Visit note: robotics course supplier, schools and evening classes

They want a small omni-wheel teaching robot with a pan-and-tilt camera. Learners build it, program it and drive it by Wi-Fi while watching its picture. It must move in any direction without turning first. They expect to take 500 a year.

**Use**
- Dry classroom floors and tables, with mat edges up to 2 mm high that it meets on the move.
- At least 0.4 m/s on the level.
- A 150 g load on top, such as a learner's own sensor, up to 45 mm off centre.
- One hour's driving on a charge. The battery is 7.4 V nominal, and the classroom has USB-C chargers.
- The camera looks at least 80° to each side, 20° down and 40° up. The course swaps standard M12 × 0.5 board lenses, so these must fit.
- A small display shows the robot's state without a laptop.
- The electronics stay in view while it runs, because the lessons are about them.

**Limits**
- It must turn on the spot inside a 180 mm circle and stand no higher than 170 mm in any camera position, to fit their storage trays.
- At most 550 g without the load.

**Building and service**
- It ships as a kit. Circuit boards and press fits come ready made; the learner does the rest with hand tools and no soldering.
- A teacher must be able to change a worn battery the same way.

**Money and making**
- Works cost aim: 220 euros a robot, with tooling paid back in two years.
- We are a small electronics firm with a light machine shop. Our moulding tools open in one straight line and have no slides, and we have nobody to hand-fit parts.

# The design

**What the wheels and floor ask for**

I plan on about 480 g for the robot, so with its load it weighs 0.63 kg, or 6.2 N. The worst wheel load comes when the 150 g sits 45 mm out toward one wheel: a third of 4.7 N plus about three quarters of 1.5 N gives 2.7 N. That figure sizes the shafts, rollers and brackets.

A 38 mm wheel at 250 rpm has a rim speed of 0.50 m/s, which leaves room for drag above the 0.4 m/s asked.

**Three wheels, and a circuit board to carry them**

Four wheels would fit the 180 mm circle, but they add a motor, a hub and eight rollers, and on a mat edge one of them lifts unless it is sprung. Three always stand, so three it is, with radial axles 120° apart and the wheels' middles 68 mm from the centre.

A chassis plate with a circuit board on top would be conventional. It costs an extra piece and its fixings, and hides half the electronics. I make the board itself the chassis: FR4, 155 mm across and 3 mm thick. The heaviest wheel acts 36 mm outside its bracket's screws. 2.7 × 36 = 97 N mm, which on even a 30 mm wide strip of board is about 2 MPa.

Six brass standoffs, 30 mm long, carry a clear 3 mm acrylic deck. Their length is set by the pan servo, which hangs 15.9 mm below the deck and passes 0.6 mm above the battery cover. Standoffs of 25 mm would make them collide.

**Rollers that hand over without a bump**

Each wheel has two rows of four rollers, staggered by 45°. Contact passes from row to row at 19 × sin 22.5° = 7.27 mm from a roller's middle. The tyre is 16 mm long, and after its edges are rounded its true profile still reaches 7.26 mm, so the wheel stays round to well within a hundredth of a millimetre.

The TPU tyre is moulded over an acetal core that turns on a 2 mm stainless pin. The pins drop into open grooves in a nylon carrier, and a laser-cut aluminium star on each face shuts them in. That lets the carrier's tool open along the axle, each half forming one row, with no slides.

When the wheel moves sideways, a lug may meet a mat edge before a roller does. Each lug therefore ends in a ramp whose tip is 2.3 mm above the floor.

**Motors and their overhung shafts**

The drives are N20 gearmotors, 100:1, with encoders: 0.03 N m rated and 0.12 N m at stall. Rolling the heaviest wheel up a 2 mm edge takes 2.7 N × 8.5 mm = 23 N mm, within the rating. At stall, two wheels have torque for 2 × 0.12 / 0.019 × cos 30° = 10.9 N, more than the robot weighs, so they push as hard as the tyres grip and could rear it up. The wheel controller therefore changes speed with rated torque at most.

The wheel overhangs the gearbox. Its outer row is 28 mm from the gearbox face, so the shaft sees 2.7 × 28 = 76 N mm against the 100 I allow. Rated drive adds 0.03 / 0.019 × 28 = 44 N mm at right angles, which makes 88 together. The worst moment is a wheel drawn inward over a mat edge, where at least 3.3 N also pushes the roller outward: 2.7 × 28 + 3.3 × 13.5 = 120 N mm or more, briefly above what I allow. An outboard bearing would relieve it, but would need a bracket round every wheel. Each wheel must get one all the same, at some cost and weight; the turning circle leaves (180 − 161.4) / 2 = 9.3 mm for it. The coupling must then be able to tilt on the shaft, or a bearing slightly out of line would itself bend the shaft at every turn. I put the gearbox's face right at the edge of the board's cut-out.

A moulded PA6-GF30 bracket clamps each gearbox under the board. An aluminium coupling takes the shaft at one end and the wheel at the other, and a threaded cap holds the wheel on.

**Keeping knocks out of the pan servo**

The simple turret bolts the camera to the servo's horn. Every knock then goes into a small plastic-cased gear train. Instead, a 12 mm spindle runs in two 6701 ball bearings in an aluminium pedestal, preloaded by a wave washer. A slot in the spindle's foot straddles the horn, so the servo gives torque only. It is a 13 g metal-gear servo, 0.06 N m rated, and on a vertical axis it meets only inertia, friction and the ribbon.

Tilt uses a 4.4 g servo inside the head. A 50 g head with its centre as much as 20 mm off the axis needs 10 N mm, against 30 rated. The other side runs on a steel pin in a bronze bush. A screw in a curved slot stops the head about 2° past each end of its travel. The head's lower end, with its screws, swings within 22.3 mm over a yoke floor 23.5 mm below the axis.

The lens screws into its own plate, locked by a ring, so other M12 × 0.5 lenses go in and can be refocused. The ring sits straight on the plate, which has 2.8 mm of thread, more than five turns.

**Matching processes to 500 a year**

Moulds pay where pieces repeat: 12,000 cores and tyres, 1,500 carriers and brackets. The battery cover is moulded too, in ABS. None of these tools needs a slide.

Flat pieces are laser-cut: deck, turret ring, retainers, servo plate and band plate. A new outline then costs no tool.

Most of the other turret and head parts are milled from 6061. Between them they need bearing seats, small threads and holes from the side, which our slide-less moulds can't form, and there are only 500 of each. Couplings, caps and the tilt pin are turned. The gearmotors, servos, bearings, lens, camera module, radio and display are bought.

**Power and leads**

The pack is two lithium polymer cells, 1000 mAh, under its cover in the middle of the board. One hour allows 1 A on average. Three motors at rated torque take about 0.25 A each, a quarter of their stall current. That leaves 0.25 A, or 1.85 W, while radio, camera module and display need 1.65 W before the servos, controllers and converter losses. Continuous driving at rated torque therefore falls short of an hour, and mixed driving is easier.

A six-wire ribbon runs from the head through a slot in the deck, with slack for the whole pan and tilt. Plugs are keyed, and camera, display, pan and battery each have their own kind. The three motor plugs are alike. The two front leads reach only their own sockets, and so does the rear one once it is in its clip.

**Building it and getting back in**

Battery, cover and standoffs go on the board first, then motors and wheels. The deck is built separately. The pan servo hangs from the turret disc and goes down through the deck with its lead on; a forked plate slides in below to take the turret's screws. The deck's leads and the battery are plugged in from above before the deck is lowered.

To change the battery, take out six deck screws, unplug, and take out two cover screws.

**Check against the brief**

- Turning circle: met as drawn, 161.4 mm over the rollers against 180; the wheel bearings must stay within the 9.3 mm left on each side.
- Height: met, 146 mm at the upper tilt stop against 170; 126 mm with the camera level.
- Mass: to be weighed. The budget was 425 g, and the pieces add up to about 480 g, against 550; the wheel bearings, and a larger pack if it comes to that, must fit in the 70 g left.
- Any direction without turning first: met; three driven omni wheels at 120° set both directions and the turn independently.
- Speed: to be tested; 0.50 m/s before drag.
- Load of 150 g at 45 mm: to be tested. The shaft sees 76 N mm standing and 88 at rated drive, and the 100 is my own allowance. On the inner rollers the tipping edge is 31 mm out, and the load uses up 11 mm of that. At rated torque all wheels therefore stay down only if the common centre of mass lies below 6.2 × 20 / 2.7 = 46 mm. Its height has yet to be worked out; if it is more, the controller's torque limit must come down.
- Mat edges: not met on unsupported shafts, and to be tested once these have their bearings. Straight sideways, the heaviest wheel's 5.5 mm roller needs at least 3.3 N to climb 2 mm, and the other two wheels give 2.7 N at rated torque. It needs a run-up, and the shaft then sees 120 N mm or more, over my allowance of 100.
- Camera travel: tilt met, 25° down and 45° up against 20° and 40°. Pan isn't shown: the horn's spline centres it to half a tooth, which leaves 90 − 8.6 = 81.4° against 80°, but only if the servo turns a full 180°. Its data don't say so; the supplier must confirm it, or a servo with more travel goes in.
- M12 × 0.5 lenses: met only for those that focus with the barrel 4.2 to 8.1 mm from the sensor and have thread enough below any wider head to pass the lock ring. With the ring straight on the flat lens plate that is 8.5 mm at a back focus of 5.4 mm, and 8.5 + 5.4 − 4.2 = 9.7 mm for a lens that sits at 4.2 mm; a 3.5 mm boss on the plate would make it 12 and 13.2 mm. The plate's thread ends 8.5 + 5.4 − 3 = 10.9 mm from the sensor, so a barrel that sits more than 10.9 − 2.8 = 8.1 mm away no longer fills it. The buyer must tell us whether any lens of the course has less thread, or sits nearer the sensor or farther from it.
- One hour: to be tested on a classroom floor. If the pack runs out there within the hour, it must grow, and the cover and standoffs with it; 170 − 146 = 24 mm of height is free, but with a higher deck the robot rears up sooner, so hard starts and stops with the load must then be tested too.
- 7.4 V: met. USB-C charging: to be tested with the main board, whose charging socket isn't drawn yet; it works only while the robot is switched off.
- Wi-Fi picture and display: fitted, to be tested.
- Electronics in view: met for the radio and sockets on the board's top, apart from what the battery cover, display and turret hide. The motor bridges, controllers and converters aren't in the model yet, and must go where the top is open to view.
- Battery change with hand tools: met. Hand-tool assembly: to be tested; one servo horn must be clipped and the other drilled before packing, which is hand work we wanted to avoid. Our machine shop cuts and drills them in a jig, so that nobody fits them one by one.
- 220 euros and tooling payback: not costed; both must be worked out from part and tool prices before release. The board as chassis, laser-cut flats and hobby servos serve it; eight milled pieces and the wheel bearings work against it.

The main weak spot is the unsupported motor shaft: a fall, or a hand leaning on the deck, can bend it.

I haven't drawn the wheel bearings yet: the model that follows still has bare shafts. Two things have to be worked out: how a bracket gets round each wheel within those 9.3 mm and stays clear of the floor and mat edges, and how the coupling can tilt on the shaft yet turn with it without slack. I won't release it without the wheel bearings and their tilting couplings and a pass in every test above.

design.py (build123d, millimetres) builds the pieces and their assembly, and ends with product, the parts list, where each made piece names the folder of its shop programs. Its other words: bodies: what moves as one, the first standing still; joins: how the copies of a body hold; joints: a tree, each at 0 in the pose drawn; rolls: how it runs on the floor; cables: drawn only; order: each copy with the way it comes from, and how far; show: about six seconds of the product at work; along: threaded on before the wire is fixed; carries: the load of its use; yearly: how many are made in a year; spec: the ratings, loads, sizes and flows of such a product; drives: what moves each axis; tools: tool points with their payload. Part 1 of 3:

FILE: design.py
"""Botwing One: a teaching robot on three omni wheels, with a circuit board for its chassis and a pan-and-tilt camera."""

import math

from build123d import *


UP = (Align.CENTER, Align.CENTER, Align.MIN)
DOWN = (Align.CENTER, Align.CENTER, Align.MAX)
LEAD_IN = 0.3
DRAFT = 1
DRILL_POINT = math.tan(math.radians(20))  # of a 140 degree drill, for each mm of radius
CLEAR = {1.6: 1.8, 2: 2.2, 2.5: 2.7, 3: 3.2}  # clearance hole by thread
PITCH = {1.6: 0.35, 2: 0.4, 2.5: 0.45, 3: 0.5}

# Wheels; left and right are as seen from the front
WHEEL_WAYS = {"left": 210, "right": 330, "rear": 90}
WHEEL_TURNS = {"left": 10, "right": -3, "rear": 0}
WHEEL_R, WHEEL_OUT = 19, 68
ROLLERS, ROLLER_OUT, ROW = 4, 13.5, 6  # rollers in a row, their axis from the axle, a row from the wheel's middle
TYRE_L, TYRE_EDGE, TYRE_SEAM = 16, 1.2, 0.15
CORE_L, CORE_END_D, CORE_MID_D, CORE_BORE, CORE_MOUTH = 16.6, 4.6, 6, 2.2, 2.38  # the belly keys the tyre
PIN_D, PIN_L = 2, 20  # ground to length, so that 1.3 or more lies in each seat
CARRIER_R, CARRIER_HALF = 18.4, 7.1
RAMP_FROM, NOSE_R, NOSE_HALF, NOSE_IN = 6.2, 16.7, 10, 16.4  # each lug ends in a ramp, which rides sideways up a 2 mm edge
POCKET_R, POCKET_L = WHEEL_R + 0.4, CORE_L + 0.4
POCKET_OUT = ROLLER_OUT - 0.2  # a loaded roller sinks by the play of its pin
GROOVE_W, GROOVE_L = PIN_D + 0.2, PIN_L + 0.2
CARRIER_BORE, CARRIER_FLATS = 6, 5
CORING_IN, CORING_OUT, CORING_DEEP, CORING_HOLE, CORING_HOLE_OUT = 4.3, 6, 5.8, 2.2, 8.8
LUG_SCREW_OUT, LUG_PILOT, LUG_PILOT_DEEP = 14.5, 1.3, 5.2
RETAINER_R, RETAINER_T, RETAINER_HOLE, RETAINER_CORNER, RETAINER_PLAY = 17, 1.5, 1.8, 0.5, 0.15
WHEEL_HALF = CARRIER_HALF + RETAINER_T
COUPLING_IN, COUPLING_AF = 47.8, 8
COUPLING_HEX_L = WHEEL_OUT - WHEEL_HALF - COUPLING_IN
SPIGOT_D, SPIGOT_FLATS, SPIGOT_L, SPIGOT_EDGE = 5.8, 4.8, 16, 0.5
COUPLING_L = COUPLING_HEX_L + SPIGOT_L
COUPLING_BORE_L, COUPLING_TAP_L, SET_SCREW_AT = 9, 8, 4.2
CAP_D, CAP_T, CAP_EDGE, CAP_KEY, CAP_KEY_DEEP = 11, 3.5, 0.5, 4, 2
CAP_SHANK_L, RUN_OUT = 7, 1  # M3, tightened to 0.3 N m

# N20 gearmotors, 6 V, 100:1, with encoder
MOTOR_FACE, MOTOR_W, MOTOR_H = 46, 12, 10
GEARBOX_L, GEARBOX_PLATE, MOTOR_CAN_L, MOTOR_L = 9, 1.5, 15, 32
SHAFT_D, SHAFT_FLAT, SHAFT_L, MOTOR_BOSS_D, MOTOR_BOSS_H = 3, 2.5, 10, 4, 0.8
BRACKET_L, BRACKET_WALL, BRACKET_PLAY, BRACKET_RIB = 15, 1.5, 0.2, (1.2, 5, 0.8)
BRACKET_GAP = 0.15  # it stands off the board, so that its screws squeeze the motor
BRACKET_DEEP = MOTOR_H - BRACKET_GAP
BRACKET_SCREW_OUT, BRACKET_SCREW_SIDE = 38, 9
BRACKET_BOSS_D, BRACKET_BOSS_H, NUT_SEAT, NUT_POCKET_AF = 8.4, 12.4, 9.6, 5.2

# Main board
BOARD_R, BOARD_T = 77.5, 3
BOARD_Z = WHEEL_R + MOTOR_H / 2
BOARD_TOP = BOARD_Z + BOARD_T
NOTCHES = {"left": (46, 51), "right": (46, 51), "rear": (54, 42)}  # floor from the centre, width
NOTCH_CORNER, COUPLING_ROOM = 2, 11  # the rear notch runs on over the coupling
FRONT_SLOT_Y, FRONT_SLOT = -69.5, (36, 4.6)
SIDE_SLOT_WAYS, SIDE_SLOT_R, SIDE_SLOT_SPAN, SLOT_W = (30, 150), 71, 40, 4
POST_R, POST_SPREAD, POST_L, POST_AF, POST_THREAD_L = 69, 27, 30, 4.7, 8
CLIP_WAY, CLIP_OUT = 150, 57.5
CLIP_CABLE, CLIP_W, CLIP_T, CLIP_REACH, CLIP_HOLE, CLIP_TURN = 3, 10, 1.2, 9.5, 4.4, -20
CLIP_WASHER = (2.7, 6, 0.5)
RADIO_AT, RADIO_TURN = (8.3, -50.8), 30
RADIO_CARRIER, RADIO_MODULE, RADIO_SHIFT, RADIO_PADS = (34, 14.5, 1.6), (26.5, 12, 1), -2.5, (3, 8)

# Surface-mount sockets, since no tail would reach through the board: ways, pitch, length, width, height, height with the plug
HOUSINGS = {"MF4": (4, 3, 15.65, 5.8, 9.9, 17.6), "PH6": (6, 2, 15.9, 5.5, 7.6, 9.6), "PH3": (3, 2, 9.95, 5, 6.6, 8.6), "ZH6": (6, 1.5, 12, 3.7, 5.5, 6.8),
            "SH6": (6, 1, 8, 2.9, 4.25, 6.3), "SH4": (4, 1, 6, 2.9, 4.25, 6.3), "SH3": (3, 1, 5, 2.9, 4.25, 6.3)}
HOUSING_WALL, HOUSING_FLOOR, PLUG_KEY, PLUG_GRIP = 0.45, 1.2, 0.8, 0.04
PLUGS = {"battery": "MF4", "pan": "PH3", "camera": "ZH6", "display": "SH4", "ribbon": "SH6", "tilt": "SH3", **dict.fromkeys(WHEEL_WAYS, "PH6")}  # each fits only its own socket, except the motors', which are alike
TOP_SOCKETS = {"battery": (0, 32, 180), "pan": (18.5, 32.5, 180), "camera": (0.5, -41, 210), "display": (-12, -44, 210)}  # x, y, turn
MOTOR_SOCKETS = {"left": (-2, -38, 0), "right": (42, 3, 90), "rear": (-43, 0.5, 0)}

# Battery: two lithium polymer cells 503450, 7.4 V 1000 mAh
PACK, PACK_Y, PACK_EDGE = (34, 55, 10.5), -1.5, 2
PAD = (24, 16, 2.5)
COVER_ROOM, COVER_WALL, COVER_CORNER = (35.4, 56.4, 12.2), 1.3, 1.5
COVER_SCREW_X, COVER_BOSS_D, COVER_BOSS_H, COVER_PILOT, COVER_TIE = 21.5, 5.4, 8.5, 1.7, 3
COVER_KEY = 6  # one boss stands off the middle, so that the cover can't be screwed down turned round
COVER_NOTCH, COVER_NOTCH_Y = (7.5, 7.5), -9
RIBBON_CLIP, RIBBON_CLIP_Y = (10, 8, 0.8), -22

# Deck and display
DECK_R, DECK_T, DECK_HOLE = 75, 3, 3.4
DECK_Z = BOARD_TOP + POST_L
DECK_TOP = DECK_Z + DECK_T
DECK_ARC_R, DECK_ARC_SPAN, DECK_SLOT_OUT, DECK_SLOT_L = 67, 26, 46, 23
RIBBON_SLOT_WAY, RIBBON_SLOT_OUT, LEAD_SLOT = 143, 23.5, (13, 4)
DISPLAY, DISPLAY_Y, DISPLAY_RIM = (43, 21, 3), -39.5, 1.2
DISPLAY_TAIL, DISPLAY_TAIL_SLOT, DISPLAY_CATCH, DISPLAY_CATCHES = 1.4, 9, (2.2, 0.6, 1.2), 27  # the ledge at the left end, and the bezel's catches
DISPLAY_SLOT_X = -10

# Pan servo: micro size, metal gears, 21-tooth spline
PAN_CASE, PAN_AXIS, PAN_ABOVE, PAN_BELOW = (22.8, 12.2), 6.1, 6.8, 15.9
PAN_EARS, PAN_EAR_T, PAN_EAR_PITCH = 32.3, 2.5, 27.8
PAN_COLLAR_D, PAN_COLLAR_H, PAN_GEAR_D, PAN_GEAR_AT = 11.6, 4, 5.6, 6.6
PAN_SPLINE, PAN_SPLINE_H, SPLINE_TOOTH = (4.8, 21), 3, 0.25
PAN_MID = PAN_CASE[0] / 2 - PAN_AXIS
PAN_EAR_HOLES = [(0, PAN_MID + s * PAN_EAR_PITCH / 2) for s in (-1, 1)]
PAN_WINDOW, WINDOW_CORNER = (PAN_CASE[1] + 0.6, PAN_CASE[0] + 0.6), 0.8
EAR_WINDOW = (PAN_WINDOW[0], PAN_EARS + 0.6)
PAN_HORN_HUB, PAN_HORN_ARMS = 7.2, (11, 5.3, 1.5)  # the servo's own double horn, its arms clipped
HORN_LIFT, HORN_WEB = 0.5, 1.2  # a horn stands off its servo's case, and is screwed down on the spline's end
PAN_HORN_Z = DECK_Z + PAN_ABOVE + PAN_COLLAR_H + HORN_LIFT
PAN_HORN_H = PAN_SPLINE_H + HORN_WEB - HORN_LIFT

# Turret
TURRET_TURN, TURRET_D, TURRET_SCREWS, TURRET_HOLE = 37, 41, 23, 2.4
SERVO_TURN = TURRET_TURN - 90
SERVO_PLATE, SERVO_PLATE_T, SERVO_PLATE_CORNER = 29, 3, 3
RING_T, DISC_T, DISC_EDGE = 3, 2.5, 0.3
PEDESTAL_Z = DECK_TOP + RING_T + DISC_T
DISC_PILOT, DISC_COLLAR_D, DISC_GEAR_D = (22, 0.8), PAN_COLLAR_D + 0.1, PAN_GEAR_D + 0.8  # the disc centres both pedestal and servo
DISC_RECESS, DISC_BOSS_D, DISC_BOSS_H, DISC_BOSS_ROOM, DISC_TAP_L = (13.6, 23.4, 1), 4.2, DECK_T + RING_T - PAN_EAR_T, 4.8, 3.2
FLANGE_W, FLANGE_T, FLANGE_EDGE, FLANGE_CORNER, EAR_D, EAR_SINK_D, EAR_SINK = 26, 3, 0.5, 2.1, 7.2, 4.3, 1.8
TOWER_W, TOWER_H, SCALLOP_R = 23.6, 13.2, 4.2  # its walls stand upright for the end mill
PANEL_W, PANEL_FACE, PANEL_CORNER, PANEL_H, PANEL_EDGE = 11, 11.2, 2.1, 12, 0.6
CROWN_AF, PEDESTAL_H = 20.4, 15
PAN_BEARING, PAN_RACE, SHIELD_D, SHIELD_SINK = (12, 18, 4), 14, 16.6, 0.2  # 6701, two of them, preloaded against each other
PAN_SEAT, LEDGE_D, LEDGE_T, HOLLOW_D = PAN_BEARING[1] - 0.01, 16.4, 1, 20  # N7
BEARING_STACK = 2 * PAN_BEARING[2] + LEDGE_T
HOLLOW_H = PEDESTAL_H - BEARING_STACK
PEDESTAL_TOP = PEDESTAL_Z + PEDESTAL_H
SPINDLE_D, SPINDLE_JOURNAL = PAN_BEARING[0] - 0.01, 12.2  # g6
SPINDLE_Z = PEDESTAL_TOP - SPINDLE_JOURNAL
SPINDLE_BORE, SPINDLE_SLOT, SLOT_LEAD_IN = (7.6, 5.8), (PAN_HORN_ARMS[1] + 0.05, 4.2), 0.5  # the slot straddles the horn and takes only its torque
WAVE_WASHER, WAVE_FITTED, WAVE_DRAWN = (12.2, 15.5, 0.2), 0.7, 0.9  # 1.4 free, about 15 N as fitted
CIRCLIP_T, CIRCLIP_GROOVE, CIRCLIP_BACK, CIRCLIP_LUG, CIRCLIP_EYE, CIRCLIP_GAP = 1, (11.5, 1.1), 1.8, 3.3, 1.7, 3.3  # DIN 471 12 x 1
GROOVE_Z = SPINDLE_JOURNAL - BEARING_STACK - WAVE_FITTED - CIRCLIP_T
SHOULDER_D, SHOULDER_H, NECK_D, NECK_H, CHANNEL_DEEP = 13.6, 0.4, 17, 3.1, 1
SPINDLE_L, SPINDLE_TAP_L = SPINDLE_JOURNAL + SHOULDER_H + NECK_H, 4.2

# Yoke, about the tilt axis
PAN, TILT = 35, 18
PAN_RANGE, TILT_RANGE = (-90, 90), (-25, 45)  # the pan takes the servo's whole turn, centred to half a tooth of its spline
TILT_AHEAD = 4
YOKE_W, YOKE_D, CHEEK_T, CHEEK_EDGE = 28, 13, 3, 0.4
YOKE_FLOOR, YOKE_BASE, YOKE_FOOT, FOOT_W = 23.5, 27, 29, 14  # below the tilt axis
YOKE_OUT_R, YOKE_IN_R, CHANNEL_PLAY = 3, 2, 0.15
YOKE_SCREW_X, YOKE_SCREW_Y, YOKE_SINK_D, YOKE_SINK = 3.2, -1.8, 4.2, 3
TILT_Z = SPINDLE_Z + SPINDLE_L - CHANNEL_DEEP + YOKE_FOOT
STOP_R, STOP_SLOT_W, STOP_SLOT_SPAN = 7.4, 2.5, 70
STOP_SCREW, STOP_SCREW_IN, STOP_TURN = (2, 5), 2.4, sum(TILT_RANGE) / 2
WASHER_D, WASHER_T, WASHER_BOSS_D, WASHER_H, WASHER_SINK = 11, 1, 5.5, 1.5, 0.5
TILT_PIN_HEAD, TILT_PIN_KEY, TILT_PIN_KEY_DEEP = (4, 1.5), 2, 1
TILT_PIN_SHANK, TILT_PIN_TIP = WASHER_H + CHEEK_T - WASHER_SINK, (2.42, 2.8)
TILT_PIN_LEAD = (3 - TILT_PIN_TIP[0]) / 2
TILT_HORN_HUB, TILT_HORN_ARM, HORN_PLAY = 5.8, (11.5, 4, 1.2), 0.1  # the tilt servo's own single horn, let into the right cheek
HORN_SCREW_OUTS, HORN_SINK_D = (6, 10.5), 3.4
SPLINE_WAY, SPLINE_WAY_DEEP = (6, 6.6, 2.1), 0.8  # lets the tilt spline down inside the right cheek

# Camera head, about the tilt axis: sketches stand across the lens axis, and depths count forward
HEAD_W, HEAD_TOP, HEAD_BOTTOM, HEAD_CORNER = 21, 14, -19.5, 2.5
HEAD_H, HEAD_MID = HEAD_TOP - HEAD_BOTTOM, (HEAD_TOP + HEAD_BOTTOM) / 2
HEAD_SCREWS = [(x, y) for y in (HEAD_TOP - HEAD_CORNER, HEAD_BOTTOM + HEAD_CORNER) for x in (HEAD_CORNER - HEAD_W / 2, HEAD_W / 2 - HEAD_CORNER)]
TILT_CASE, TILT_AXIS, TILT_CASE_END = (15.7, 18.6, 7.6), 4, 9  # sub-micro servo without ears
TILT_SPLINE, TILT_SPLINE_H = (3.9, 15), 2.6
TILT_HORN_H = YOKE_W / 2 - TILT_CASE_END - HORN_LIFT
BODY_FRONT, BODY_L, BAND_T, FRONT_T, REAR_T = TILT_CASE[2] / 2, 10.5, 1.5, 5.5, 3.5
BAY, BAY_DEEP = (TILT_CASE[0] + 0.2, TILT_CASE[1] + 0.2), TILT_CASE[2] + 0.2
BAY_AT = (TILT_CASE_END - TILT_CASE[0] / 2, TILT_AXIS - TILT_CASE[1] / 2)
BAY_RELIEF_D, BAY_RELIEF_IN, BAY_WINDOW, BAY_WINDOW_Y, MILL_CORNER = 2, 0.6, (10, 20), -1.5, 1.6
PASSAGE, PASSAGE_CORNER, PASSAGE_Y, HUB_NOTCH_W, BODY_TAP_L = (17, 4.8), 2.1, 7.3, 6.4, 4
BAND_OPENING, BAND_OPENING_Y, BAND_HEAD_HOLE = (17.4, 5.2, 1), 6.9, 3.8  # clear of the sockets, their solder tails and the board's screws
SIDE_PANEL, SIDE_PANEL_AT, SIDE_PANEL_DEEP = (7.8, 6.6, 1.1), (-1.5, 7.2), 0.3
BUSH_BORE, BUSH_D, BUSH_L, BUSH_FLANGE = 2.5, 4.02, 2.4, (5.5, 0.6)
BUSH_SEAT, BUSH_SINK_D, SIDE_HOLE_L = 4, 5.8, 4.5
RIBBON_PAD, RIBBON_PAD_Y = (6, 8, 6), -1  # presses the ribbon onto the servo, and the servo onto the band plate
REAR_EDGE, PORT_EDGE, REAR_STEP, REAR_STEP_CORNER, FRONT_EDGE = 0.7, 0.5, 1.7, 1.8, 0.5
REAR_POCKET, RIBBON_PORT, RIBBON_PORT_Y = (17, 23, 2.3), (10, 4.2), -9
LENS_Y, LAMP_Y, LAMP_BOSS, PIPE_D = 1.5, 11, (4.8, 1.5), 2.5
PIPE_RIBS = PIPE_D + 0.04
WAIST, WAIST_DEEP, WAIST_IN = (7, 21), 3, 0.9  # the hollow in each side of the front cover
ROOM, ROOM_Y, ROOM_TONGUE, ROOM_TOP, ROOM_DEEP = (17, 24.8), -2.3, 9, 13, 1  # the camera board lies on its floor
CAMERA_BOARD_T, CAMERA_BOARD_GAP, SEAT_SCREW_X, SENSOR_SCREW_Y = 0.8, 0.2, 5.8, -7.5
MODULE, MODULE_STRIP, MODULE_ROWS, SENSOR = (12, 12, 0.8), (1.2, 5, 1), 10, (4.6, 4.6, 0.8)  # the camera module, on two pin strips
GASKET, GASKET_FITTED = (8.4, 11.6, 1), 0.65  # seals the sensor's dark room to the module
MODULE_TOP = ROOM_DEEP + MODULE_STRIP[2] + MODULE[2]
MODULE_ROOM, MODULE_ROOM_DEEP = MODULE[0] + 1.2, MODULE_TOP + GASKET_FITTED
LAMP_ROOM, PARTS_ROOM, PARTS_Y, SMALL_ROOM_DEEP = (6.4, 3.4), (14, 4.6), -12, 2.4  # the lamp has a room of its own
HEAD_SOCKETS = {"ribbon": -3.45, "tilt": 4.95}
LENS_NECK_D, LENS_NECK_L, LENS_PLATE_W, LENS_PLATE_CORNER, LENS_PLATE_T, LENS_SCREWS = 16, 5, 23, 2.5, 2, 18
LIGHT_BORE, NECK_PILOT, PLATE_PILOT, PILOT_PLAY = 6.8, (8.4, 1), (16, 0.8), 0.05
NECK_FLAT, NECK_SINK_D, NECK_SCREW_SEAT, RECESS_DEEP, BARREL_BORE = 7, 3.4, 1, 1.2, 12.2  # any M12 barrel goes down to 4.2 from the sensor
PLATE_EDGE = 0.3
LENS_THREAD, LENS_PITCH = 12, 0.5  # M12 x 0.5 board lens mount
LOCK_RING_D, LOCK_RING_T, LOCK_RING_RIBS = 18, 3, 48
LENS_THREAD_L, LENS_WAIST_D, LENS_WAIST_L, LENS_D, LENS_L, GLASS_D, GLASS_SINK = 13, 14.5, 2.5, 16.5, 8, 12.5, 2.5
BACK_FOCUS, LENS_STOP = 5.4, 5
WIRE_D = 0.9


def polar(radius, angle):
    return radius * math.cos(math.radians(angle)), radius * math.sin(math.radians(angle))


def turned(point, angle):
    spot = Vector(*point).rotate(Axis.Z, angle)
    return spot.X, spot.Y


def square(side):
    return [(x * side / 2, y * side / 2) for y in (1, -1) for x in (-1, 1)]


def spline_points(size, play=0):
    """The serration of a hobby servo's output."""
    d, teeth = size
    return [polar((d - play) / 2 - SPLINE_TOOTH * (k % 2), 180 * k / teeth) for k in range(2 * teeth)]


POST_WAYS = [way + side * POST_SPREAD for way in WHEEL_WAYS.values() for side in (-1, 1)]
POSTS = [polar(POST_R, way) for way in POST_WAYS]
BRACKET_SCREWS = [turned((BRACKET_SCREW_OUT, side * BRACKET_SCREW_SIDE), way) for way in WHEEL_WAYS.values() for side in (-1, 1)]
COVER_SCREWS = [(-COVER_SCREW_X, PACK_Y + COVER_KEY), (COVER_SCREW_X, PACK_Y)]
CLIP_SCREW = polar(CLIP_OUT, CLIP_WAY)
BOARD_HOLES = [(POSTS, CLEAR[3]), (BRACKET_SCREWS + [CLIP_SCREW], CLEAR[2.5]), (COVER_SCREWS, 2.5)]
SENSOR_SCREWS = [(side * SEAT_SCREW_X, SENSOR_SCREW_Y) for side in (-1, 1)]
NECK_SCREWS = [(side * SEAT_SCREW_X, 0) for side in (-1, 1)]
SEAT_HOLES = SENSOR_SCREWS + [(x, LENS_Y) for x, y in NECK_SCREWS]
LUGS = [polar(LUG_SCREW_OUT, (k + 0.5) * 360 / ROLLERS) for k in range(ROLLERS)]
YOKE_SCREWS = [(side * YOKE_SCREW_X, YOKE_SCREW_Y) for side in (-1, 1)]
HORN_SCREWS = [(0, -out) for out in HORN_SCREW_OUTS]
OTHER_ROW = Rot(0, 0, 180 / ROLLERS) * Rot(180, 0, 0)


# ---------------------------------------------------------------- chassis

def make_main_board():
    with BuildPart() as board:
        with BuildSketch() as outline:
            Circle(BOARD_R)
            for name, (floor, width) in NOTCHES.items():
                with Locations(Rot(0, 0, WHEEL_WAYS[name]) * Pos(floor + BOARD_R / 2, 0)):
                    RectangleRounded(BOARD_R, width, NOTCH_CORNER, mode=Mode.SUBTRACT)
            with Locations((0, MOTOR_FACE)):
                RectangleRounded(COUPLING_ROOM, BOARD_R, NOTCH_CORNER, align=(Align.CENTER, Align.MIN), mode=Mode.SUBTRACT)
            with Locations((0, FRONT_SLOT_Y)):
                SlotOverall(*FRONT_SLOT, mode=Mode.SUBTRACT)
            for way in SIDE_SLOT_WAYS:
                with BuildLine(mode=Mode.PRIVATE):
                    middle = CenterArc((0, 0), SIDE_SLOT_R, way - SIDE_SLOT_SPAN / 2, SIDE_SLOT_SPAN)
                SlotArc(middle, SLOT_W, mode=Mode.SUBTRACT)
        extrude(amount=BOARD_T)
        for places, d in BOARD_HOLES:
            with Locations(*places):
                Hole(d / 2)
    return board.part


def make_deck():
    with BuildPart() as deck:
        with BuildSketch():
            Circle(DECK_R)
            for way in (WHEEL_WAYS["left"], WHEEL_WAYS["right"]):
                with BuildLine(mode=Mode.PRIVATE):
                    middle = CenterArc((0, 0), DECK_ARC_R, way - DECK_ARC_SPAN / 2, DECK_ARC_SPAN)
                SlotArc(middle, SLOT_W, mode=Mode.SUBTRACT)
                with Locations(polar(DECK_SLOT_OUT, way)):
                    SlotOverall(DECK_SLOT_L, SLOT_W, rotation=way, mode=Mode.SUBTRACT)
            with Locations(polar(DECK_SLOT_OUT, WHEEL_WAYS["right"])):
                SlotOverall(DECK_SLOT_L, SLOT_W, rotation=WHEEL_WAYS["right"] + 90, mode=Mode.SUBTRACT)
            with Locations(polar(RIBBON_SLOT_OUT, RIBBON_SLOT_WAY)):
                SlotOverall(*LEAD_SLOT, rotation=RIBBON_SLOT_WAY + 90, mode=Mode.SUBTRACT)
            with Locations((DISPLAY_SLOT_X, DISPLAY_Y)):
                SlotOverall(*LEAD_SLOT, mode=Mode.SUBTRACT)
            with Locations(Rot(0, 0, SERVO_TURN) * Pos(0, PAN_MID)):
                RectangleRounded(*EAR_WINDOW, 1.2, mode=Mode.SUBTRACT)  # for the pan servo
        extrude(amount=DECK_T)
        with Locations(*POSTS):
            Hole(DECK_HOLE / 2)
        with Locations(*[turned(spot, TURRET_TURN) for spot in square(TURRET_SCREWS)]):
            Hole(TURRET_HOLE / 2)
    return deck.part


def bracket_bay():
    """The room for the gearbox, and the notch for its boss."""
    with BuildPart() as bay:
        with BuildSketch(Plane.XY.offset(-BRACKET_DEEP)):
            Rectangle(2 * BRACKET_L, MOTOR_W + BRACKET_PLAY, align=(Align.MAX, Align.CENTER))
        extrude(amount=BRACKET_DEEP, taper=-DRAFT / 2)
        with BuildSketch(Plane.YZ.offset(-1)):
            half, axle = MOTOR_BOSS_D / 2 + 0.2, MOTOR_H / 2 - BRACKET_DEEP
            with Locations((0, axle)):
                Circle(half)
            Polygon((-half, axle), (half, axle), (half + 0.3, 0), (-half - 0.3, 0), align=None)
        extrude(amount=2 * BRACKET_WALL + 1)
    return bay.part


def make_motor_bracket():
    """Hangs under the board; the gearbox's front plate is caught between the front wall and the rib."""
    screws = [(BRACKET_SCREW_OUT - MOTOR_FACE, side * BRACKET_SCREW_SIDE) for side in (-1, 1)]
    bay = bracket_bay()
    with BuildPart() as bracket:
        with BuildSketch():
            with Locations(((BRACKET_WALL - BRACKET_L) / 2, 0)):
                RectangleRounded(BRACKET_L + BRACKET_WALL, MOTOR_W + 2 * BRACKET_WALL + 0.5, 1)
        extrude(amount=-BRACKET_DEEP - BRACKET_WALL, taper=DRAFT)
        with Locations(*screws):
            Cone(BRACKET_BOSS_D / 2 - 0.25, BRACKET_BOSS_D / 2, BRACKET_BOSS_H, align=DOWN)
        add(bay, mode=Mode.SUBTRACT)
        with Locations((-GEARBOX_PLATE - BRACKET_PLAY, 0, -BRACKET_DEEP)):
            Box(*BRACKET_RIB, align=(Align.MAX, Align.CENTER, Align.MIN))
        with Locations(*screws):
            Cone(CLEAR[2.5] / 2 + 0.12, CLEAR[2.5] / 2, NUT_SEAT, align=DOWN, mode=Mode.SUBTRACT)
        with BuildSketch(Plane.XY.offset(-NUT_SEAT)):
            with Locations(*screws):
                RegularPolygon(NUT_POCKET_AF / 2, 6, major_radius=False)
        extrude(amount=NUT_SEAT - BRACKET_BOSS_H, mode=Mode.SUBTRACT)
    return bracket.part


def cover_room():
    """The room for the pack, and the notch for its lead."""
    with BuildPart() as room:
        with BuildSketch():
            with Locations((0, PACK_Y)):
                RectangleRounded(*COVER_ROOM[:2], COVER_CORNER)
        extrude(amount=COVER_ROOM[2], taper=DRAFT)
        fillet(room.faces().sort_by(Axis.Z)[-1].edges(), COVER_WALL / 2)
        with BuildSketch(Plane.YZ.offset(-COVER_ROOM[0] / 2 + 1)):
            with Locations((COVER_NOTCH_Y, 0)):
                Trapezoid(*COVER_NOTCH, 85, align=(Align.CENTER, Align.MIN))
        extrude(amount=-COVER_WALL - 2)
    return room.part


def make_battery_cover():
    room = cover_room()
    with BuildPart() as cover:
        with BuildSketch():
            with Locations((0, PACK_Y)):
                RectangleRounded(COVER_ROOM[0] + 2 * COVER_WALL, COVER_ROOM[1] + 2 * COVER_WALL, COVER_CORNER + COVER_WALL)
        extrude(amount=COVER_ROOM[2] + COVER_WALL, taper=DRAFT)
        fillet(cover.faces().sort_by(Axis.Z)[-1].edges(), COVER_WALL)
        with Locations(*COVER_SCREWS):
            Cone(COVER_BOSS_D / 2, COVER_BOSS_D / 2 - 0.15, COVER_BOSS_H, align=UP)
        with BuildSketch():
            with Locations(*[(x / 2, y) for x, y in COVER_SCREWS]):
                Rectangle(COVER_SCREW_X, COVER_TIE)  # ties the bosses to the walls
        extrude(amount=COVER_BOSS_H, taper=DRAFT)
        add(room, mode=Mode.SUBTRACT)
        with Locations(*COVER_SCREWS):
            Cylinder(COVER_PILOT / 2, COVER_BOSS_H - 1.2, align=UP, mode=Mode.SUBTRACT)
    return cover.part


# ---------------------------------------------------------------- wheels, along z

def barrel(circle, along):
    """The radius of a roller whose skin lies on that circle about the axle."""
    return math.sqrt(circle ** 2 - along ** 2) - ROLLER_OUT


def roller_pocket():
    """The room for one roller: it follows the barrel, and is open to the rim and to the face."""
    far, high = CARRIER_R + 2, NOSE_HALF + 1
    with BuildPart() as pocket:
        for k in range(-2, 3):
            along = k * (POCKET_L + 1) / 4
            r = barrel(POCKET_R, along)
            with BuildSketch(Plane.XZ.offset(along)):
                with BuildLine():
                    Polyline((POCKET_OUT, ROW - r), (far, ROW - r), (far, high), (POCKET_OUT - r, high), (POCKET_OUT - r, ROW))
                    CenterArc((POCKET_OUT, ROW), r, 180, 90)
                make_face()
        loft()
        with BuildSketch(Plane.YZ):
            lean = math.tan(math.radians(DRAFT)) * 2 * ROW
            Polygon((-POCKET_L / 2 + lean, -ROW), (POCKET_L / 2 - lean, -ROW), (POCKET_L / 2 + lean, 3 * ROW), (-POCKET_L / 2 - lean, 3 * ROW), align=None)
        extrude(amount=far + 1, mode=Mode.INTERSECT)
    return pocket.part


def noses(play=0):
    """Where the lugs' ramps rise past the face, between the ends of the pins' grooves."""
    with BuildSketch() as plan:
        with Locations(*square(GROOVE_L + CARRIER_R)):
            Rectangle(CARRIER_R + 2 * play, CARRIER_R + 2 * play)
        Circle(NOSE_IN - play, mode=Mode.SUBTRACT)
    return plan.sketch


def carrier_side():
    """All that is hollow in one face of the carrier."""
    pocket, raised, floor, lean = roller_pocket(), noses(), CARRIER_HALF - CORING_DEEP, 0.15
    with BuildPart() as side:
        with PolarLocations(0, ROLLERS):
            add(pocket)
        for k in range(ROLLERS):
            with BuildSketch(Plane.XZ.rotated((0, 0, k * 360 / ROLLERS))):
                with Locations((ROLLER_OUT, ROW + RETAINER_T)):
                    SlotCenterToCenter(2 * RETAINER_T, GROOVE_W, rotation=90)
            extrude(amount=GROOVE_L / 2, both=True)
        with BuildSketch(Plane.XZ):
            Polygon((CORING_IN + lean, floor), (CORING_OUT - lean, floor), (CORING_OUT, CARRIER_HALF), (CORING_IN, CARRIER_HALF), align=None)
        revolve(axis=Axis.Z)
        with BuildSketch(Plane.XY.offset(CARRIER_HALF)):
            Circle(CARRIER_R + 1)
            add(raised, mode=Mode.SUBTRACT)  # they centre and clock the retainer
        extrude(amount=NOSE_HALF - CARRIER_HALF)
        with Locations((0, 0, CARRIER_HALF)):
            with PolarLocations(CORING_HOLE_OUT, ROLLERS, 180 / ROLLERS):
                Cone(CORING_HOLE / 2 - lean, CORING_HOLE / 2, CORING_DEEP, align=DOWN)
            with Locations(*LUGS):
                Cylinder(LUG_PILOT / 2, LUG_PILOT_DEEP, align=DOWN)
    return side.part


def make_wheel_carrier():
    hollows, rim = carrier_side(), CARRIER_R - RAMP_FROM * math.tan(math.radians(DRAFT))
    with BuildPart() as carrier:
        with BuildSketch(Plane.XZ):
            Polygon((0, -NOSE_HALF), (NOSE_R, -NOSE_HALF), (rim, -RAMP_FROM), (CARRIER_R, 0), (rim, RAMP_FROM), (NOSE_R, NOSE_HALF), (0, NOSE_HALF), align=None)
        revolve(axis=Axis.Z)
        with Locations(Location(), OTHER_ROW):
            add(hollows, mode=Mode.SUBTRACT)
        with BuildSketch():
            Circle(CARRIER_BORE / 2)
            Rectangle(CARRIER_BORE, CARRIER_FLATS, mode=Mode.INTERSECT)
        extrude(amount=CARRIER_HALF, both=True, mode=Mode.SUBTRACT)
        for face in (Location(), OTHER_ROW):
            with Locations(face * Pos(0, 0, CARRIER_HALF)):
                Cone(CARRIER_FLATS / 2, CARRIER_BORE / 2 + LEAD_IN, 0.8, align=DOWN, mode=Mode.SUBTRACT)
    return carrier.part


CORE_HALF = [(CORE_MID_D / 2 - 0.02, 1), (CORE_END_D / 2, TYRE_L / 2 - 1), (CORE_END_D / 2, CORE_L / 2)]
CORE_SKIN = [(r, -z) for r, z in reversed(CORE_HALF)] + [(CORE_MID_D / 2, 0)] + CORE_HALF


def make_roller_core():
    with BuildPart() as core:
        with BuildSketch(Plane.XZ):
            Polygon((CORE_MOUTH / 2, -CORE_L / 2), *CORE_SKIN, (CORE_MOUTH / 2, CORE_L / 2), (CORE_BORE / 2, 0), align=None)
        revolve(axis=Axis.Z)
    return core.part


def make_roller_tyre():
    end = barrel(WHEEL_R, TYRE_L / 2)
    with BuildPart() as tyre:
        with BuildSketch(Plane.XZ) as section:
            with BuildLine():
                ThreePointArc((end, -TYRE_L / 2), (barrel(WHEEL_R, 0), 0), (end, TYRE_L / 2))
                Polyline((end, -TYRE_L / 2), (CORE_END_D / 2, -TYRE_L / 2), *CORE_SKIN[1:-1], (CORE_END_D / 2, TYRE_L / 2), (end, TYRE_L / 2))
            make_face()
            fillet(section.vertices().group_by(Axis.X)[-1], TYRE_EDGE)
            with Locations((barrel(WHEEL_R, 0), 0)):
                RegularPolygon(TYRE_SEAM, 4, mode=Mode.SUBTRACT)  # seam round the belly
        revolve(axis=Axis.Z)
    return tyre.part


def make_roller_retainer():
    """A star that shuts the pins' grooves."""
    with BuildSketch() as window:
        with Locations((ROLLER_OUT + POCKET_OUT, 0)):
            Circle(POCKET_R)
        with Locations((ROLLER_OUT, 0)):
            Rectangle(2 * ROLLER_OUT, POCKET_L, mode=Mode.INTERSECT)
    notches = noses(RETAINER_PLAY)
    with BuildPart() as retainer:
        with BuildSketch() as star:
            Circle(RETAINER_R)
            with PolarLocations(0, ROLLERS):
                add(window.sketch, mode=Mode.SUBTRACT)
            fillet(star.vertices(), RETAINER_CORNER)
            add(notches, mode=Mode.SUBTRACT)
        extrude(amount=RETAINER_T)
        Hole(CARRIER_BORE / 2)
        with Locations(*LUGS):
            Hole(RETAINER_HOLE / 2)
    return retainer.part


def make_wheel_coupling():
    with BuildPart() as coupling:
        with BuildSketch():
            RegularPolygon(COUPLING_AF / 2, 6, major_radius=False)
        extrude(amount=COUPLING_HEX_L)
        with Locations((0, 0, COUPLING_HEX_L)):
            Cylinder(SPIGOT_D / 2, SPIGOT_L, align=UP)
        chamfer(coupling.faces().sort_by(Axis.Z)[-1].edges(), SPIGOT_EDGE)
        with Locations(*[(0, side * (SPIGOT_FLATS / 2 + 1), COUPLING_HEX_L) for side in (-1, 1)]):
            Box(SPIGOT_D, 2, SPIGOT_L, align=UP, mode=Mode.SUBTRACT)
        Hole(2.5 / 2)
        with Locations(Plane.XY.rotated((180, 0, 0))):
            CounterSinkHole(SHAFT_D / 2, SHAFT_D / 2 + LEAD_IN, COUPLING_BORE_L, 90)
        with Locations((0, 0, COUPLING_L)):
            Hole(3 / 2, COUPLING_TAP_L)
        with Locations(Pos(0, 0, SET_SCREW_AT) * Rot(-90, 0, 0)):
            Cylinder(2.5 / 2, COUPLING_AF / 2, align=UP, mode=Mode.SUBTRACT)
    return coupling.part


def make_hub_cap():
    with BuildPart() as cap:
        Cylinder(CAP_D / 2, CAP_T, align=UP)
        chamfer(cap.faces().sort_by(Axis.Z)[-1].edges(), CAP_EDGE)
        Cylinder(3 / 2, CAP_SHANK_L, align=DOWN)
        chamfer(cap.faces().sort_by(Axis.Z)[0].edges(), LEAD_IN)
        with BuildSketch(Plane.XY.offset(CAP_T)):
            RegularPolygon(CAP_KEY / 2, 6, major_radius=False)
        extrude(amount=-CAP_KEY_DEEP, mode=Mode.SUBTRACT)
        with Locations((0, 0, CAP_T - CAP_KEY_DEEP)):
            Cone(0, CAP_KEY / 2, DRILL_POINT * CAP_KEY / 2, align=DOWN, mode=Mode.SUBTRACT)
    return cap.part


# ---------------------------------------------------------------- turret

def make_servo_plate():
    """A fork that slides in under the deck, round the pan servo, and takes the turret's screws"""
    with BuildPart() as plate:
        with BuildSketch():
            RectangleRounded(SERVO_PLATE, SERVO_PLATE, SERVO_PLATE_CORNER)
            with Locations((0, PAN_MID)):
                RectangleRounded(*EAR_WINDOW, WINDOW_CORNER, mode=Mode.SUBTRACT)  # clears the ears, which stand out under a thin deck
        extrude(amount=SERVO_PLATE_T)
        with Locations(*square(TURRET_SCREWS)):
            Hole(2 / 2)
    return plate.part


def make_turret_ring():
    with BuildPart() as ring:
        with BuildSketch():
            Circle(TURRET_D / 2)
            with Locations((0, PAN_MID)):
                RectangleRounded(*PAN_WINDOW, WINDOW_CORNER, mode=Mode.SUBTRACT)
                SlotCenterToCenter(PAN_EAR_PITCH, DISC_BOSS_ROOM, rotation=90, mode=Mode.SUBTRACT)  # for the disc's bosses
        extrude(amount=RING_T)
        with Locations(*square(TURRET_SCREWS)):
            Hole(TURRET_HOLE / 2)
    return ring.part


def disc_rib():
    with BuildSketch() as rib:
        with Locations((0, PAN_MID)):
            SlotCenterToCenter(PAN_EAR_PITCH, DISC_BOSS_D, rotation=90)
    return rib.sketch


def disc_keyhole():
    with BuildSketch() as keyhole:
        Circle(DISC_COLLAR_D / 2)
        with Locations((0, PAN_GEAR_AT / 2)):
            SlotCenterToCenter(PAN_GEAR_AT, DISC_GEAR_D, rotation=90)
    return keyhole.sketch


def make_turret_disc():
    """The pan servo hangs from two bosses under it, and goes down through the deck with its lead."""
    rib, keyhole = disc_rib(), disc_keyhole()
    with BuildPart() as disc:
        Cylinder(TURRET_D / 2, DISC_T, align=UP)
        chamfer(disc.faces().sort_by(Axis.Z)[-1].edges(), DISC_EDGE)
        Cylinder((DISC_PILOT[0] - PILOT_PLAY) / 2, DISC_T + DISC_PILOT[1], align=UP)
        chamfer(disc.faces().sort_by(Axis.Z)[-1].edges(), LEAD_IN)
        extrude(rib, amount=DISC_BOSS_H, dir=(0, 0, -1))
        with BuildSketch(Plane.XY.offset(DISC_RECESS[2])):
            with Locations((0, PAN_MID)):
                RectangleRounded(*DISC_RECESS[:2], MILL_CORNER)
        extrude(amount=-DISC_RECESS[2] - DISC_BOSS_H, mode=Mode.SUBTRACT)
        extrude(keyhole, amount=DISC_T + DISC_PILOT[1], dir=(0, 0, 1), mode=Mode.SUBTRACT)
        with Locations(*square(TURRET_SCREWS)):
            Hole(CLEAR[2] / 2)
        with Locations(*[(x, y, -DISC_BOSS_H) for x, y in PAN_EAR_HOLES]):
            Cylinder(2 / 2, DISC_TAP_L, align=UP, mode=Mode.SUBTRACT)
    return disc.part


def flange_outline():
    with BuildSketch() as outline:
        Rectangle(FLANGE_W, FLANGE_W)
        with Locations(*square(TURRET_SCREWS)):
            Circle(EAR_D / 2)
        fillet([corner for corner in outline.vertices() if abs(max(abs(corner.X), abs(corner.Y)) - FLANGE_W / 2) < 0.01], FLANGE_CORNER)
    return outline.sketch


def tower_outline():
    with BuildSketch() as outline:
        Rectangle(TOWER_W, TOWER_W)
        with Locations(*square(TURRET_SCREWS)):
            Circle(SCALLOP_R, mode=Mode.SUBTRACT)
    return outline.sketch


def crown_outline():
    with BuildSketch() as outline:
        RegularPolygon(CROWN_AF / 2, 8, major_radius=False, rotation=22.5)
    return outline.sketch


def panels(face):
    """The hollows between the buttresses, in to that distance from the axis."""
    more = PANEL_FACE - face
    with BuildSketch() as hollows:
        with PolarLocations(PANEL_FACE + PANEL_CORNER + 0.5, 4):
            RectangleRounded(2 * (PANEL_CORNER + more) + 1, PANEL_W + 2 * more, PANEL_CORNER + more)
    return hollows.sketch


def make_pedestal():
    flange, tower, crown, sides, ledges = flange_outline(), tower_outline(), crown_outline(), panels(PANEL_FACE), panels(CROWN_AF / 2)
    with BuildPart() as upper:
        extrude(Pos(0, 0, FLANGE_T) * tower, amount=TOWER_H - FLANGE_T, dir=(0, 0, 1))
        extrude(sides, amount=PANEL_H, dir=(0, 0, 1), mode=Mode.SUBTRACT)
        extrude(Pos(0, 0, PANEL_H - PANEL_EDGE) * sides, amount=PANEL_EDGE, dir=(0, 0, 1), taper=-45, mode=Mode.SUBTRACT)
        extrude(Pos(0, 0, PANEL_H) * ledges, amount=TOWER_H - PANEL_H, dir=(0, 0, 1), mode=Mode.SUBTRACT)
        extrude(Pos(0, 0, TOWER_H) * crown, amount=PEDESTAL_H - TOWER_H, dir=(0, 0, 1))
    with BuildPart() as pedestal:
        extrude(flange, amount=FLANGE_T, dir=(0, 0, 1))
        chamfer(pedestal.faces().sort_by(Axis.Z)[-1].edges(), FLANGE_EDGE)
        add(upper.part)
        Hole(LEDGE_D / 2)
        with Locations(Plane.XY.rotated((180, 0, 0))):
            CounterBoreHole(HOLLOW_D / 2, DISC_PILOT[0] / 2, DISC_PILOT[1] + 0.2, HOLLOW_H)
        with Locations(Pos(0, 0, PEDESTAL_H), Pos(0, 0, HOLLOW_H) * Rot(180, 0, 0)):
            CounterSinkHole(PAN_SEAT / 2, PAN_SEAT / 2 + LEAD_IN, PAN_BEARING[2], 90)
        with Locations(*[(x, y, FLANGE_T) for x, y in square(TURRET_SCREWS)]):
            CounterBoreHole(CLEAR[2] / 2, EAR_SINK_D / 2, EAR_SINK, FLANGE_T)
    return pedestal.part


SPINDLE_SKIN = [(SPINDLE_D / 2 - LEAD_IN, 0), (SPINDLE_D / 2, LEAD_IN), (SPINDLE_D / 2, SPINDLE_JOURNAL), (SHOULDER_D / 2, SPINDLE_JOURNAL),
                (SHOULDER_D / 2, SPINDLE_L - NECK_H), (NECK_D / 2 - LEAD_IN, SPINDLE_L - NECK_H), (NECK_D / 2, SPINDLE_L - NECK_H + LEAD_IN), (NECK_D / 2, SPINDLE_L)]


def make_pan_spindle():
    half = SPINDLE_SLOT[0] / 2
    with BuildPart() as spindle:
        with BuildSketch(Plane.XZ):
            Polygon((0, 0), *SPINDLE_SKIN, (0, SPINDLE_L), align=None)
            with Locations((CIRCLIP_GROOVE[0] / 2, GROOVE_Z)):
                Rectangle(1, CIRCLIP_GROOVE[1], align=(Align.MIN, Align.MIN), mode=Mode.SUBTRACT)
        revolve(axis=Axis.Z)
        Cylinder(SPINDLE_BORE[0] / 2, SPINDLE_BORE[1], align=UP, mode=Mode.SUBTRACT)
        with BuildSketch(Plane.XZ):
            Rectangle(*SPINDLE_SLOT, align=(Align.CENTER, Align.MIN))
            Trapezoid(2 * (half + SLOT_LEAD_IN), SLOT_LEAD_IN, 45, align=(Align.CENTER, Align.MIN))
        extrude(amount=SPINDLE_D, both=True, mode=Mode.SUBTRACT)
        with Locations((0, 0, SPINDLE_L)):
            Box(FOOT_W + CHANNEL_PLAY, NECK_D, CHANNEL_DEEP, align=DOWN, mode=Mode.SUBTRACT)  # clocks the yoke
            with Locations(*YOKE_SCREWS):
                Hole(2 / 2, CHANNEL_DEEP + SPINDLE_TAP_L)
    return spindle.part


def cheek_outline():
    with BuildSketch() as outline:
        Circle(YOKE_D / 2)
        Rectangle(YOKE_D, YOKE_FOOT, align=(Align.CENTER, Align.MAX))
    return outline.sketch


def horn_outline(play=0):
    """The tilt horn, its arm down."""
    reach, width, thickness = TILT_HORN_ARM
    with BuildSketch() as outline:
        Circle((TILT_HORN_HUB + play) / 2)
        with Locations((0, -reach / 2)):
            SlotCenterToCenter(reach, width + play, rotation=90)
    return outline.sketch


def spline_way():
    with BuildSketch() as way:
        with Locations((YOKE_W / 2 - CHEEK_T + SPLINE_WAY_DEEP, 0)):
            RectangleRounded(*SPLINE_WAY, align=(Align.MAX, Align.CENTER))
    return way.sketch


def make_yoke():
    left, right = Plane.YZ.offset(-YOKE_W / 2), Plane.YZ.offset(YOKE_W / 2)
    inner, cheek, horn, way = YOKE_W - 2 * CHEEK_T, cheek_outline(), horn_outline(HORN_PLAY), spline_way()
    with BuildPart() as blank:
        with BuildSketch(left):
            add(cheek)
        extrude(amount=YOKE_W)
        chamfer([edge for face in blank.faces().filter_by(Axis.X) for edge in face.edges()], CHEEK_EDGE)
    with BuildPart() as yoke:
        with BuildSketch(Plane.XZ) as fork:
            with Locations((0, -YOKE_BASE)):
                Rectangle(YOKE_W, YOKE_BASE + YOKE_D, align=(Align.CENTER, Align.MIN))
            fillet(fork.vertices().group_by(Axis.Y)[0], YOKE_OUT_R)
            with Locations((0, -YOKE_FOOT)):
                Rectangle(FOOT_W, YOKE_FOOT - YOKE_FLOOR, align=(Align.CENTER, Align.MIN))
            with Locations((0, -YOKE_FLOOR)):
                RectangleRounded(inner, 2 * YOKE_FOOT, YOKE_IN_R, align=(Align.CENTER, Align.MIN), mode=Mode.SUBTRACT)
        extrude(amount=YOKE_D / 2, both=True)
        add(blank.part, mode=Mode.INTERSECT)
        with Locations(left):
            Cylinder(WASHER_D / 2 + 0.1, WASHER_SINK, align=UP, mode=Mode.SUBTRACT)
        with BuildSketch(left):
            Circle(3 / 2)
            with BuildLine(mode=Mode.PRIVATE):
                middle = CenterArc((0, 0), STOP_R, -90 - STOP_SLOT_SPAN / 2, STOP_SLOT_SPAN)
            SlotArc(middle, STOP_SLOT_W)
        extrude(amount=CHEEK_T, mode=Mode.SUBTRACT)
        with BuildSketch():
            add(way)
        extrude(amount=YOKE_D / 2, mode=Mode.SUBTRACT)
        with BuildSketch(right):
            add(horn)
        extrude(amount=-TILT_HORN_ARM[2], mode=Mode.SUBTRACT)
        with Locations(right):
            Hole((TILT_HORN_HUB + HORN_PLAY) / 2, CHEEK_T)
            with Locations(*HORN_SCREWS):
                Hole(1.6 / 2, CHEEK_T)
        with Locations(*[(x, y + TILT_AHEAD, -YOKE_FLOOR) for x, y in YOKE_SCREWS]):
            CounterBoreHole(CLEAR[2] / 2, YOKE_SINK_D / 2, YOKE_SINK)
    return yoke.part


def make_tilt_washer():
    with BuildPart() as washer:
        Cylinder(WASHER_D / 2, WASHER_T, align=UP)
        chamfer(washer.faces().sort_by(Axis.Z)[-1].edges(), LEAD_IN)
        Cylinder(WASHER_BOSS_D / 2, WASHER_H, align=UP)
        Hole(CLEAR[3] / 2)
    return washer.part

def make_tilt_pin():
    with BuildPart() as pin:
        Cylinder(TILT_PIN_HEAD[0] / 2, TILT_PIN_HEAD[1], align=UP)
        chamfer(pin.faces().sort_by(Axis.Z)[-1].edges(), LEAD_IN)
        Cylinder(3 / 2, TILT_PIN_SHANK, align=DOWN)
        chamfer(pin.faces().sort_by(Axis.Z)[0].edges(), TILT_PIN_LEAD)
        with Locations((0, 0, -TILT_PIN_SHANK)):
            Cylinder(TILT_PIN_TIP[0] / 2, TILT_PIN_TIP[1], align=DOWN)
        chamfer(pin.faces().sort_by(Axis.Z)[0].edges(), LEAD_IN)
        with BuildSketch(Plane.XY.offset(TILT_PIN_HEAD[1])):
            RegularPolygon(TILT_PIN_KEY / 2, 6, major_radius=False)
        extrude(amount=-TILT_PIN_KEY_DEEP, mode=Mode.SUBTRACT)
        with Locations((0, 0, TILT_PIN_HEAD[1] - TILT_PIN_KEY_DEEP)):
            Cone(0, TILT_PIN_KEY / 2, DRILL_POINT * TILT_PIN_KEY / 2, align=DOWN, mode=Mode.SUBTRACT)
    return pin.part


# ---------------------------------------------------------------- camera head: x is the tilt axis, y is up, z looks through the lens

def head_outline():
    with BuildSketch() as outline:
        with Locations((0, HEAD_MID)):
            RectangleRounded(HEAD_W, HEAD_H, HEAD_CORNER)
    return outline.sketch


BAY_RELIEFS = [(BAY_AT[0] + x * (BAY[0] / 2 - BAY_RELIEF_IN), BAY_AT[1] + y * (BAY[1] / 2 - BAY_RELIEF_IN)) for x in (-1, 1) for y in (-1, 1)]
STOP_AT = (-STOP_R * math.cos(math.radians(STOP_TURN)), -STOP_R * math.sin(math.radians(STOP_TURN)))  # y, z
BODY_LEFT = Plane(origin=(-HEAD_W / 2, 0, 0), x_dir=(0, 0, 1), z_dir=(-1, 0, 0))


def side_panel():
    with BuildSketch(BODY_LEFT) as panel:
        with Locations(SIDE_PANEL_AT):
            RectangleRounded(*SIDE_PANEL)
    return panel.sketch


def make_camera_body():
    front, outline, panel = Plane.XY.offset(BODY_FRONT), head_outline(), side_panel()
    with BuildPart() as body:
        with BuildSketch(front):
            add(outline)
            with Locations((0, PASSAGE_Y)):
                RectangleRounded(*PASSAGE, PASSAGE_CORNER, mode=Mode.SUBTRACT)
            with Locations((0, BAY_WINDOW_Y)):
                RectangleRounded(*BAY_WINDOW, PASSAGE_CORNER, mode=Mode.SUBTRACT)
        extrude(amount=-BODY_L)
        with BuildSketch(front):
            with Locations(BAY_AT):
                RectangleRounded(*BAY, MILL_CORNER)
            with Locations(*BAY_RELIEFS):
                Circle(BAY_RELIEF_D / 2)
        extrude(amount=-BAY_DEEP, mode=Mode.SUBTRACT)
        with Locations((HEAD_W / 2, 0, BODY_FRONT)):
            Box(HEAD_W / 2, HUB_NOTCH_W, BODY_FRONT + HUB_NOTCH_W / 2, align=(Align.MAX, Align.CENTER, Align.MAX), mode=Mode.SUBTRACT)
        with Locations(*HEAD_SCREWS):
            Hole(1.25 / 2)
        with Locations(*[(x, y, z) for x, y in HEAD_SCREWS for z in (BODY_FRONT - BODY_TAP_L / 2, BODY_FRONT - BODY_L + BODY_TAP_L / 2)]):
            Cylinder(1.6 / 2, BODY_TAP_L, mode=Mode.SUBTRACT)
        with Locations(BODY_LEFT):
            CounterBoreHole(BUSH_SEAT / 2, BUSH_SINK_D / 2, BUSH_FLANGE[1], SIDE_HOLE_L)
            with Locations(STOP_AT[::-1]):
                Hole(STOP_SCREW[0] / 2, SIDE_HOLE_L)
        extrude(panel, amount=SIDE_PANEL_DEEP, dir=(1, 0, 0), mode=Mode.SUBTRACT)
    return body.part


def make_tilt_bush():
    """Runs on the tilt pin, and takes the stop's thrust"""
    with BuildPart() as bush:
        Cylinder(BUSH_D / 2, BUSH_L, align=UP)
        chamfer(bush.faces().sort_by(Axis.Z)[-1].edges(), LEAD_IN)
        Cylinder(BUSH_FLANGE[0] / 2, BUSH_FLANGE[1], align=UP)
        Hole(BUSH_BORE / 2)
    return bush.part


def make_band_plate():
    """Shuts the tilt servo's bay, and parts it from the sensor."""
    outline = head_outline()
    with BuildPart() as band:
        with BuildSketch():
            add(outline)
            with Locations((0, BAND_OPENING_Y)):
                RectangleRounded(*BAND_OPENING, mode=Mode.SUBTRACT)
        extrude(amount=BAND_T)
        with Locations(*SENSOR_SCREWS):
            Hole(BAND_HEAD_HOLE / 2)
        with Locations(*HEAD_SCREWS):
            Hole(CLEAR[1.6] / 2)
    return band.part


def rear_steps():
    """The rear cover's corners are cut down for the screws' heads."""
    side = 2 * (HEAD_CORNER + REAR_STEP_CORNER)
    with BuildSketch() as steps:
        with Locations(*[(x + math.copysign(HEAD_CORNER, x), y + math.copysign(HEAD_CORNER, y)) for x, y in HEAD_SCREWS]):
            RectangleRounded(side, side, REAR_STEP_CORNER)
    return steps.sketch


def make_rear_cover():
    outline, steps = head_outline(), rear_steps()
    with BuildPart() as cover:
        with BuildSketch():
            add(outline)
        extrude(amount=-REAR_T)
        chamfer(cover.faces().sort_by(Axis.Z)[0].edges(), REAR_EDGE)
        with BuildSketch():
            with Locations((0, HEAD_MID)):
                RectangleRounded(*REAR_POCKET[:2], MILL_CORNER)
        extrude(amount=-REAR_POCKET[2], mode=Mode.SUBTRACT)
        with BuildSketch():
            with Locations((0, RIBBON_PORT_Y)):
                SlotOverall(*RIBBON_PORT)
        extrude(amount=-REAR_T, mode=Mode.SUBTRACT)
        chamfer(cover.faces().sort_by(Axis.Z)[0].inner_wires()[0].edges(), PORT_EDGE)  # the ribbon bends over it
        extrude(Pos(0, 0, -REAR_T) * steps, amount=REAR_STEP, dir=(0, 0, 1), mode=Mode.SUBTRACT)
        with Locations(*HEAD_SCREWS):
            Hole(CLEAR[1.6] / 2)
    return cover.part


def sensor_room(gap=0):
    """The hollow of the front cover; less a gap, the outline of the camera board."""
    with BuildSketch() as room:
        with Locations((0, ROOM_Y)):
            Rectangle(ROOM[0] - 2 * gap, ROOM[1] - 2 * gap)
        with Locations((0, ROOM_TOP - gap)):
            Rectangle(ROOM_TONGUE - 2 * gap, ROOM_TOP, align=(Align.CENTER, Align.MAX))
        shoulders = room.vertices().group_by(Axis.Y)[-2].sort_by(Axis.X)[1:-1]
        fillet(room.vertices() - shoulders, MILL_CORNER)
        fillet([room.vertices().sort_by_distance(spot)[0] for spot in shoulders], MILL_CORNER / 2)
    return room.sketch


WAISTS = [(side * (HEAD_W / 2 - WAIST_IN + WAIST[0] / 2), HEAD_MID) for side in (-1, 1)]
FRONT_ROOMS = {"camera module": (LENS_Y, (MODULE_ROOM, MODULE_ROOM), MODULE_ROOM_DEEP), "lamp": (LAMP_Y, LAMP_ROOM, SMALL_ROOM_DEEP), "small parts": (PARTS_Y, PARTS_ROOM, SMALL_ROOM_DEEP)}


def make_front_cover():
    outline, room = head_outline(), sensor_room()
    with BuildPart() as cover:
        with BuildSketch():
            add(outline)
        extrude(amount=FRONT_T)
        chamfer(cover.faces().sort_by(Axis.Z)[-1].edges(), FRONT_EDGE)
        with Locations((0, LAMP_Y, FRONT_T)):
            Cylinder(LAMP_BOSS[0] / 2, LAMP_BOSS[1], align=UP)
        with BuildSketch(Plane.XY.offset(FRONT_T)):
            with Locations(*WAISTS):
                SlotOverall(WAIST[1], WAIST[0], rotation=90)
        extrude(amount=-WAIST_DEEP, mode=Mode.SUBTRACT)
        extrude(room, amount=ROOM_DEEP, dir=(0, 0, 1), mode=Mode.SUBTRACT)
        for y, size, deep in FRONT_ROOMS.values():
            with BuildSketch():
                with Locations((0, y)):
                    RectangleRounded(*size, MILL_CORNER)
            extrude(amount=deep, mode=Mode.SUBTRACT)
        with Locations((0, LENS_Y)):
            Hole(NECK_PILOT[0] / 2)
        with Locations((0, LAMP_Y)):
            Hole(PIPE_D / 2)
        with Locations(*HEAD_SCREWS):
            Hole(CLEAR[1.6] / 2)
        with Locations(*SEAT_HOLES):
            Hole(1.6 / 2)
    return cover.part


def make_camera_board():
    outline = sensor_room(CAMERA_BOARD_GAP)
    with BuildPart() as board:
        extrude(outline, amount=CAMERA_BOARD_T, dir=(0, 0, 1))
        with Locations(*SENSOR_SCREWS):
            Hole(CLEAR[1.6] / 2)
    return board.part


def make_lens_flange():
    with BuildPart() as flange:
        with BuildSketch():
            Circle(LENS_NECK_D / 2)
            with Locations((0, NECK_FLAT)):
                Rectangle(LENS_NECK_D, LENS_NECK_D, align=(Align.CENTER, Align.MIN), mode=Mode.SUBTRACT)  # clears the lamp's boss
        extrude(amount=LENS_NECK_L)
        Cylinder((NECK_PILOT[0] - PILOT_PLAY) / 2, NECK_PILOT[1], align=DOWN)
        chamfer(flange.faces().sort_by(Axis.Z)[0].edges(), LEAD_IN)
        with BuildSketch(Plane.XY.offset(LENS_NECK_L)):
            RectangleRounded(LENS_PLATE_W, LENS_PLATE_W, LENS_PLATE_CORNER)
        extrude(amount=LENS_PLATE_T)
        chamfer(flange.faces().sort_by(Axis.Z)[-1].edges(), PLATE_EDGE)
        with Locations((0, 0, LENS_NECK_L + LENS_PLATE_T)):
            CounterBoreHole(LIGHT_BORE / 2, PLATE_PILOT[0] / 2, RECESS_DEEP)
            Hole(BARREL_BORE / 2, LENS_NECK_L + LENS_PLATE_T - NECK_SCREW_SEAT)
            with Locations(*NECK_SCREWS):
                CounterBoreHole(CLEAR[1.6] / 2, NECK_SINK_D / 2, LENS_NECK_L + LENS_PLATE_T - NECK_SCREW_SEAT)
        with Locations(*square(LENS_SCREWS)):
            Hole(1.6 / 2)
    return flange.part
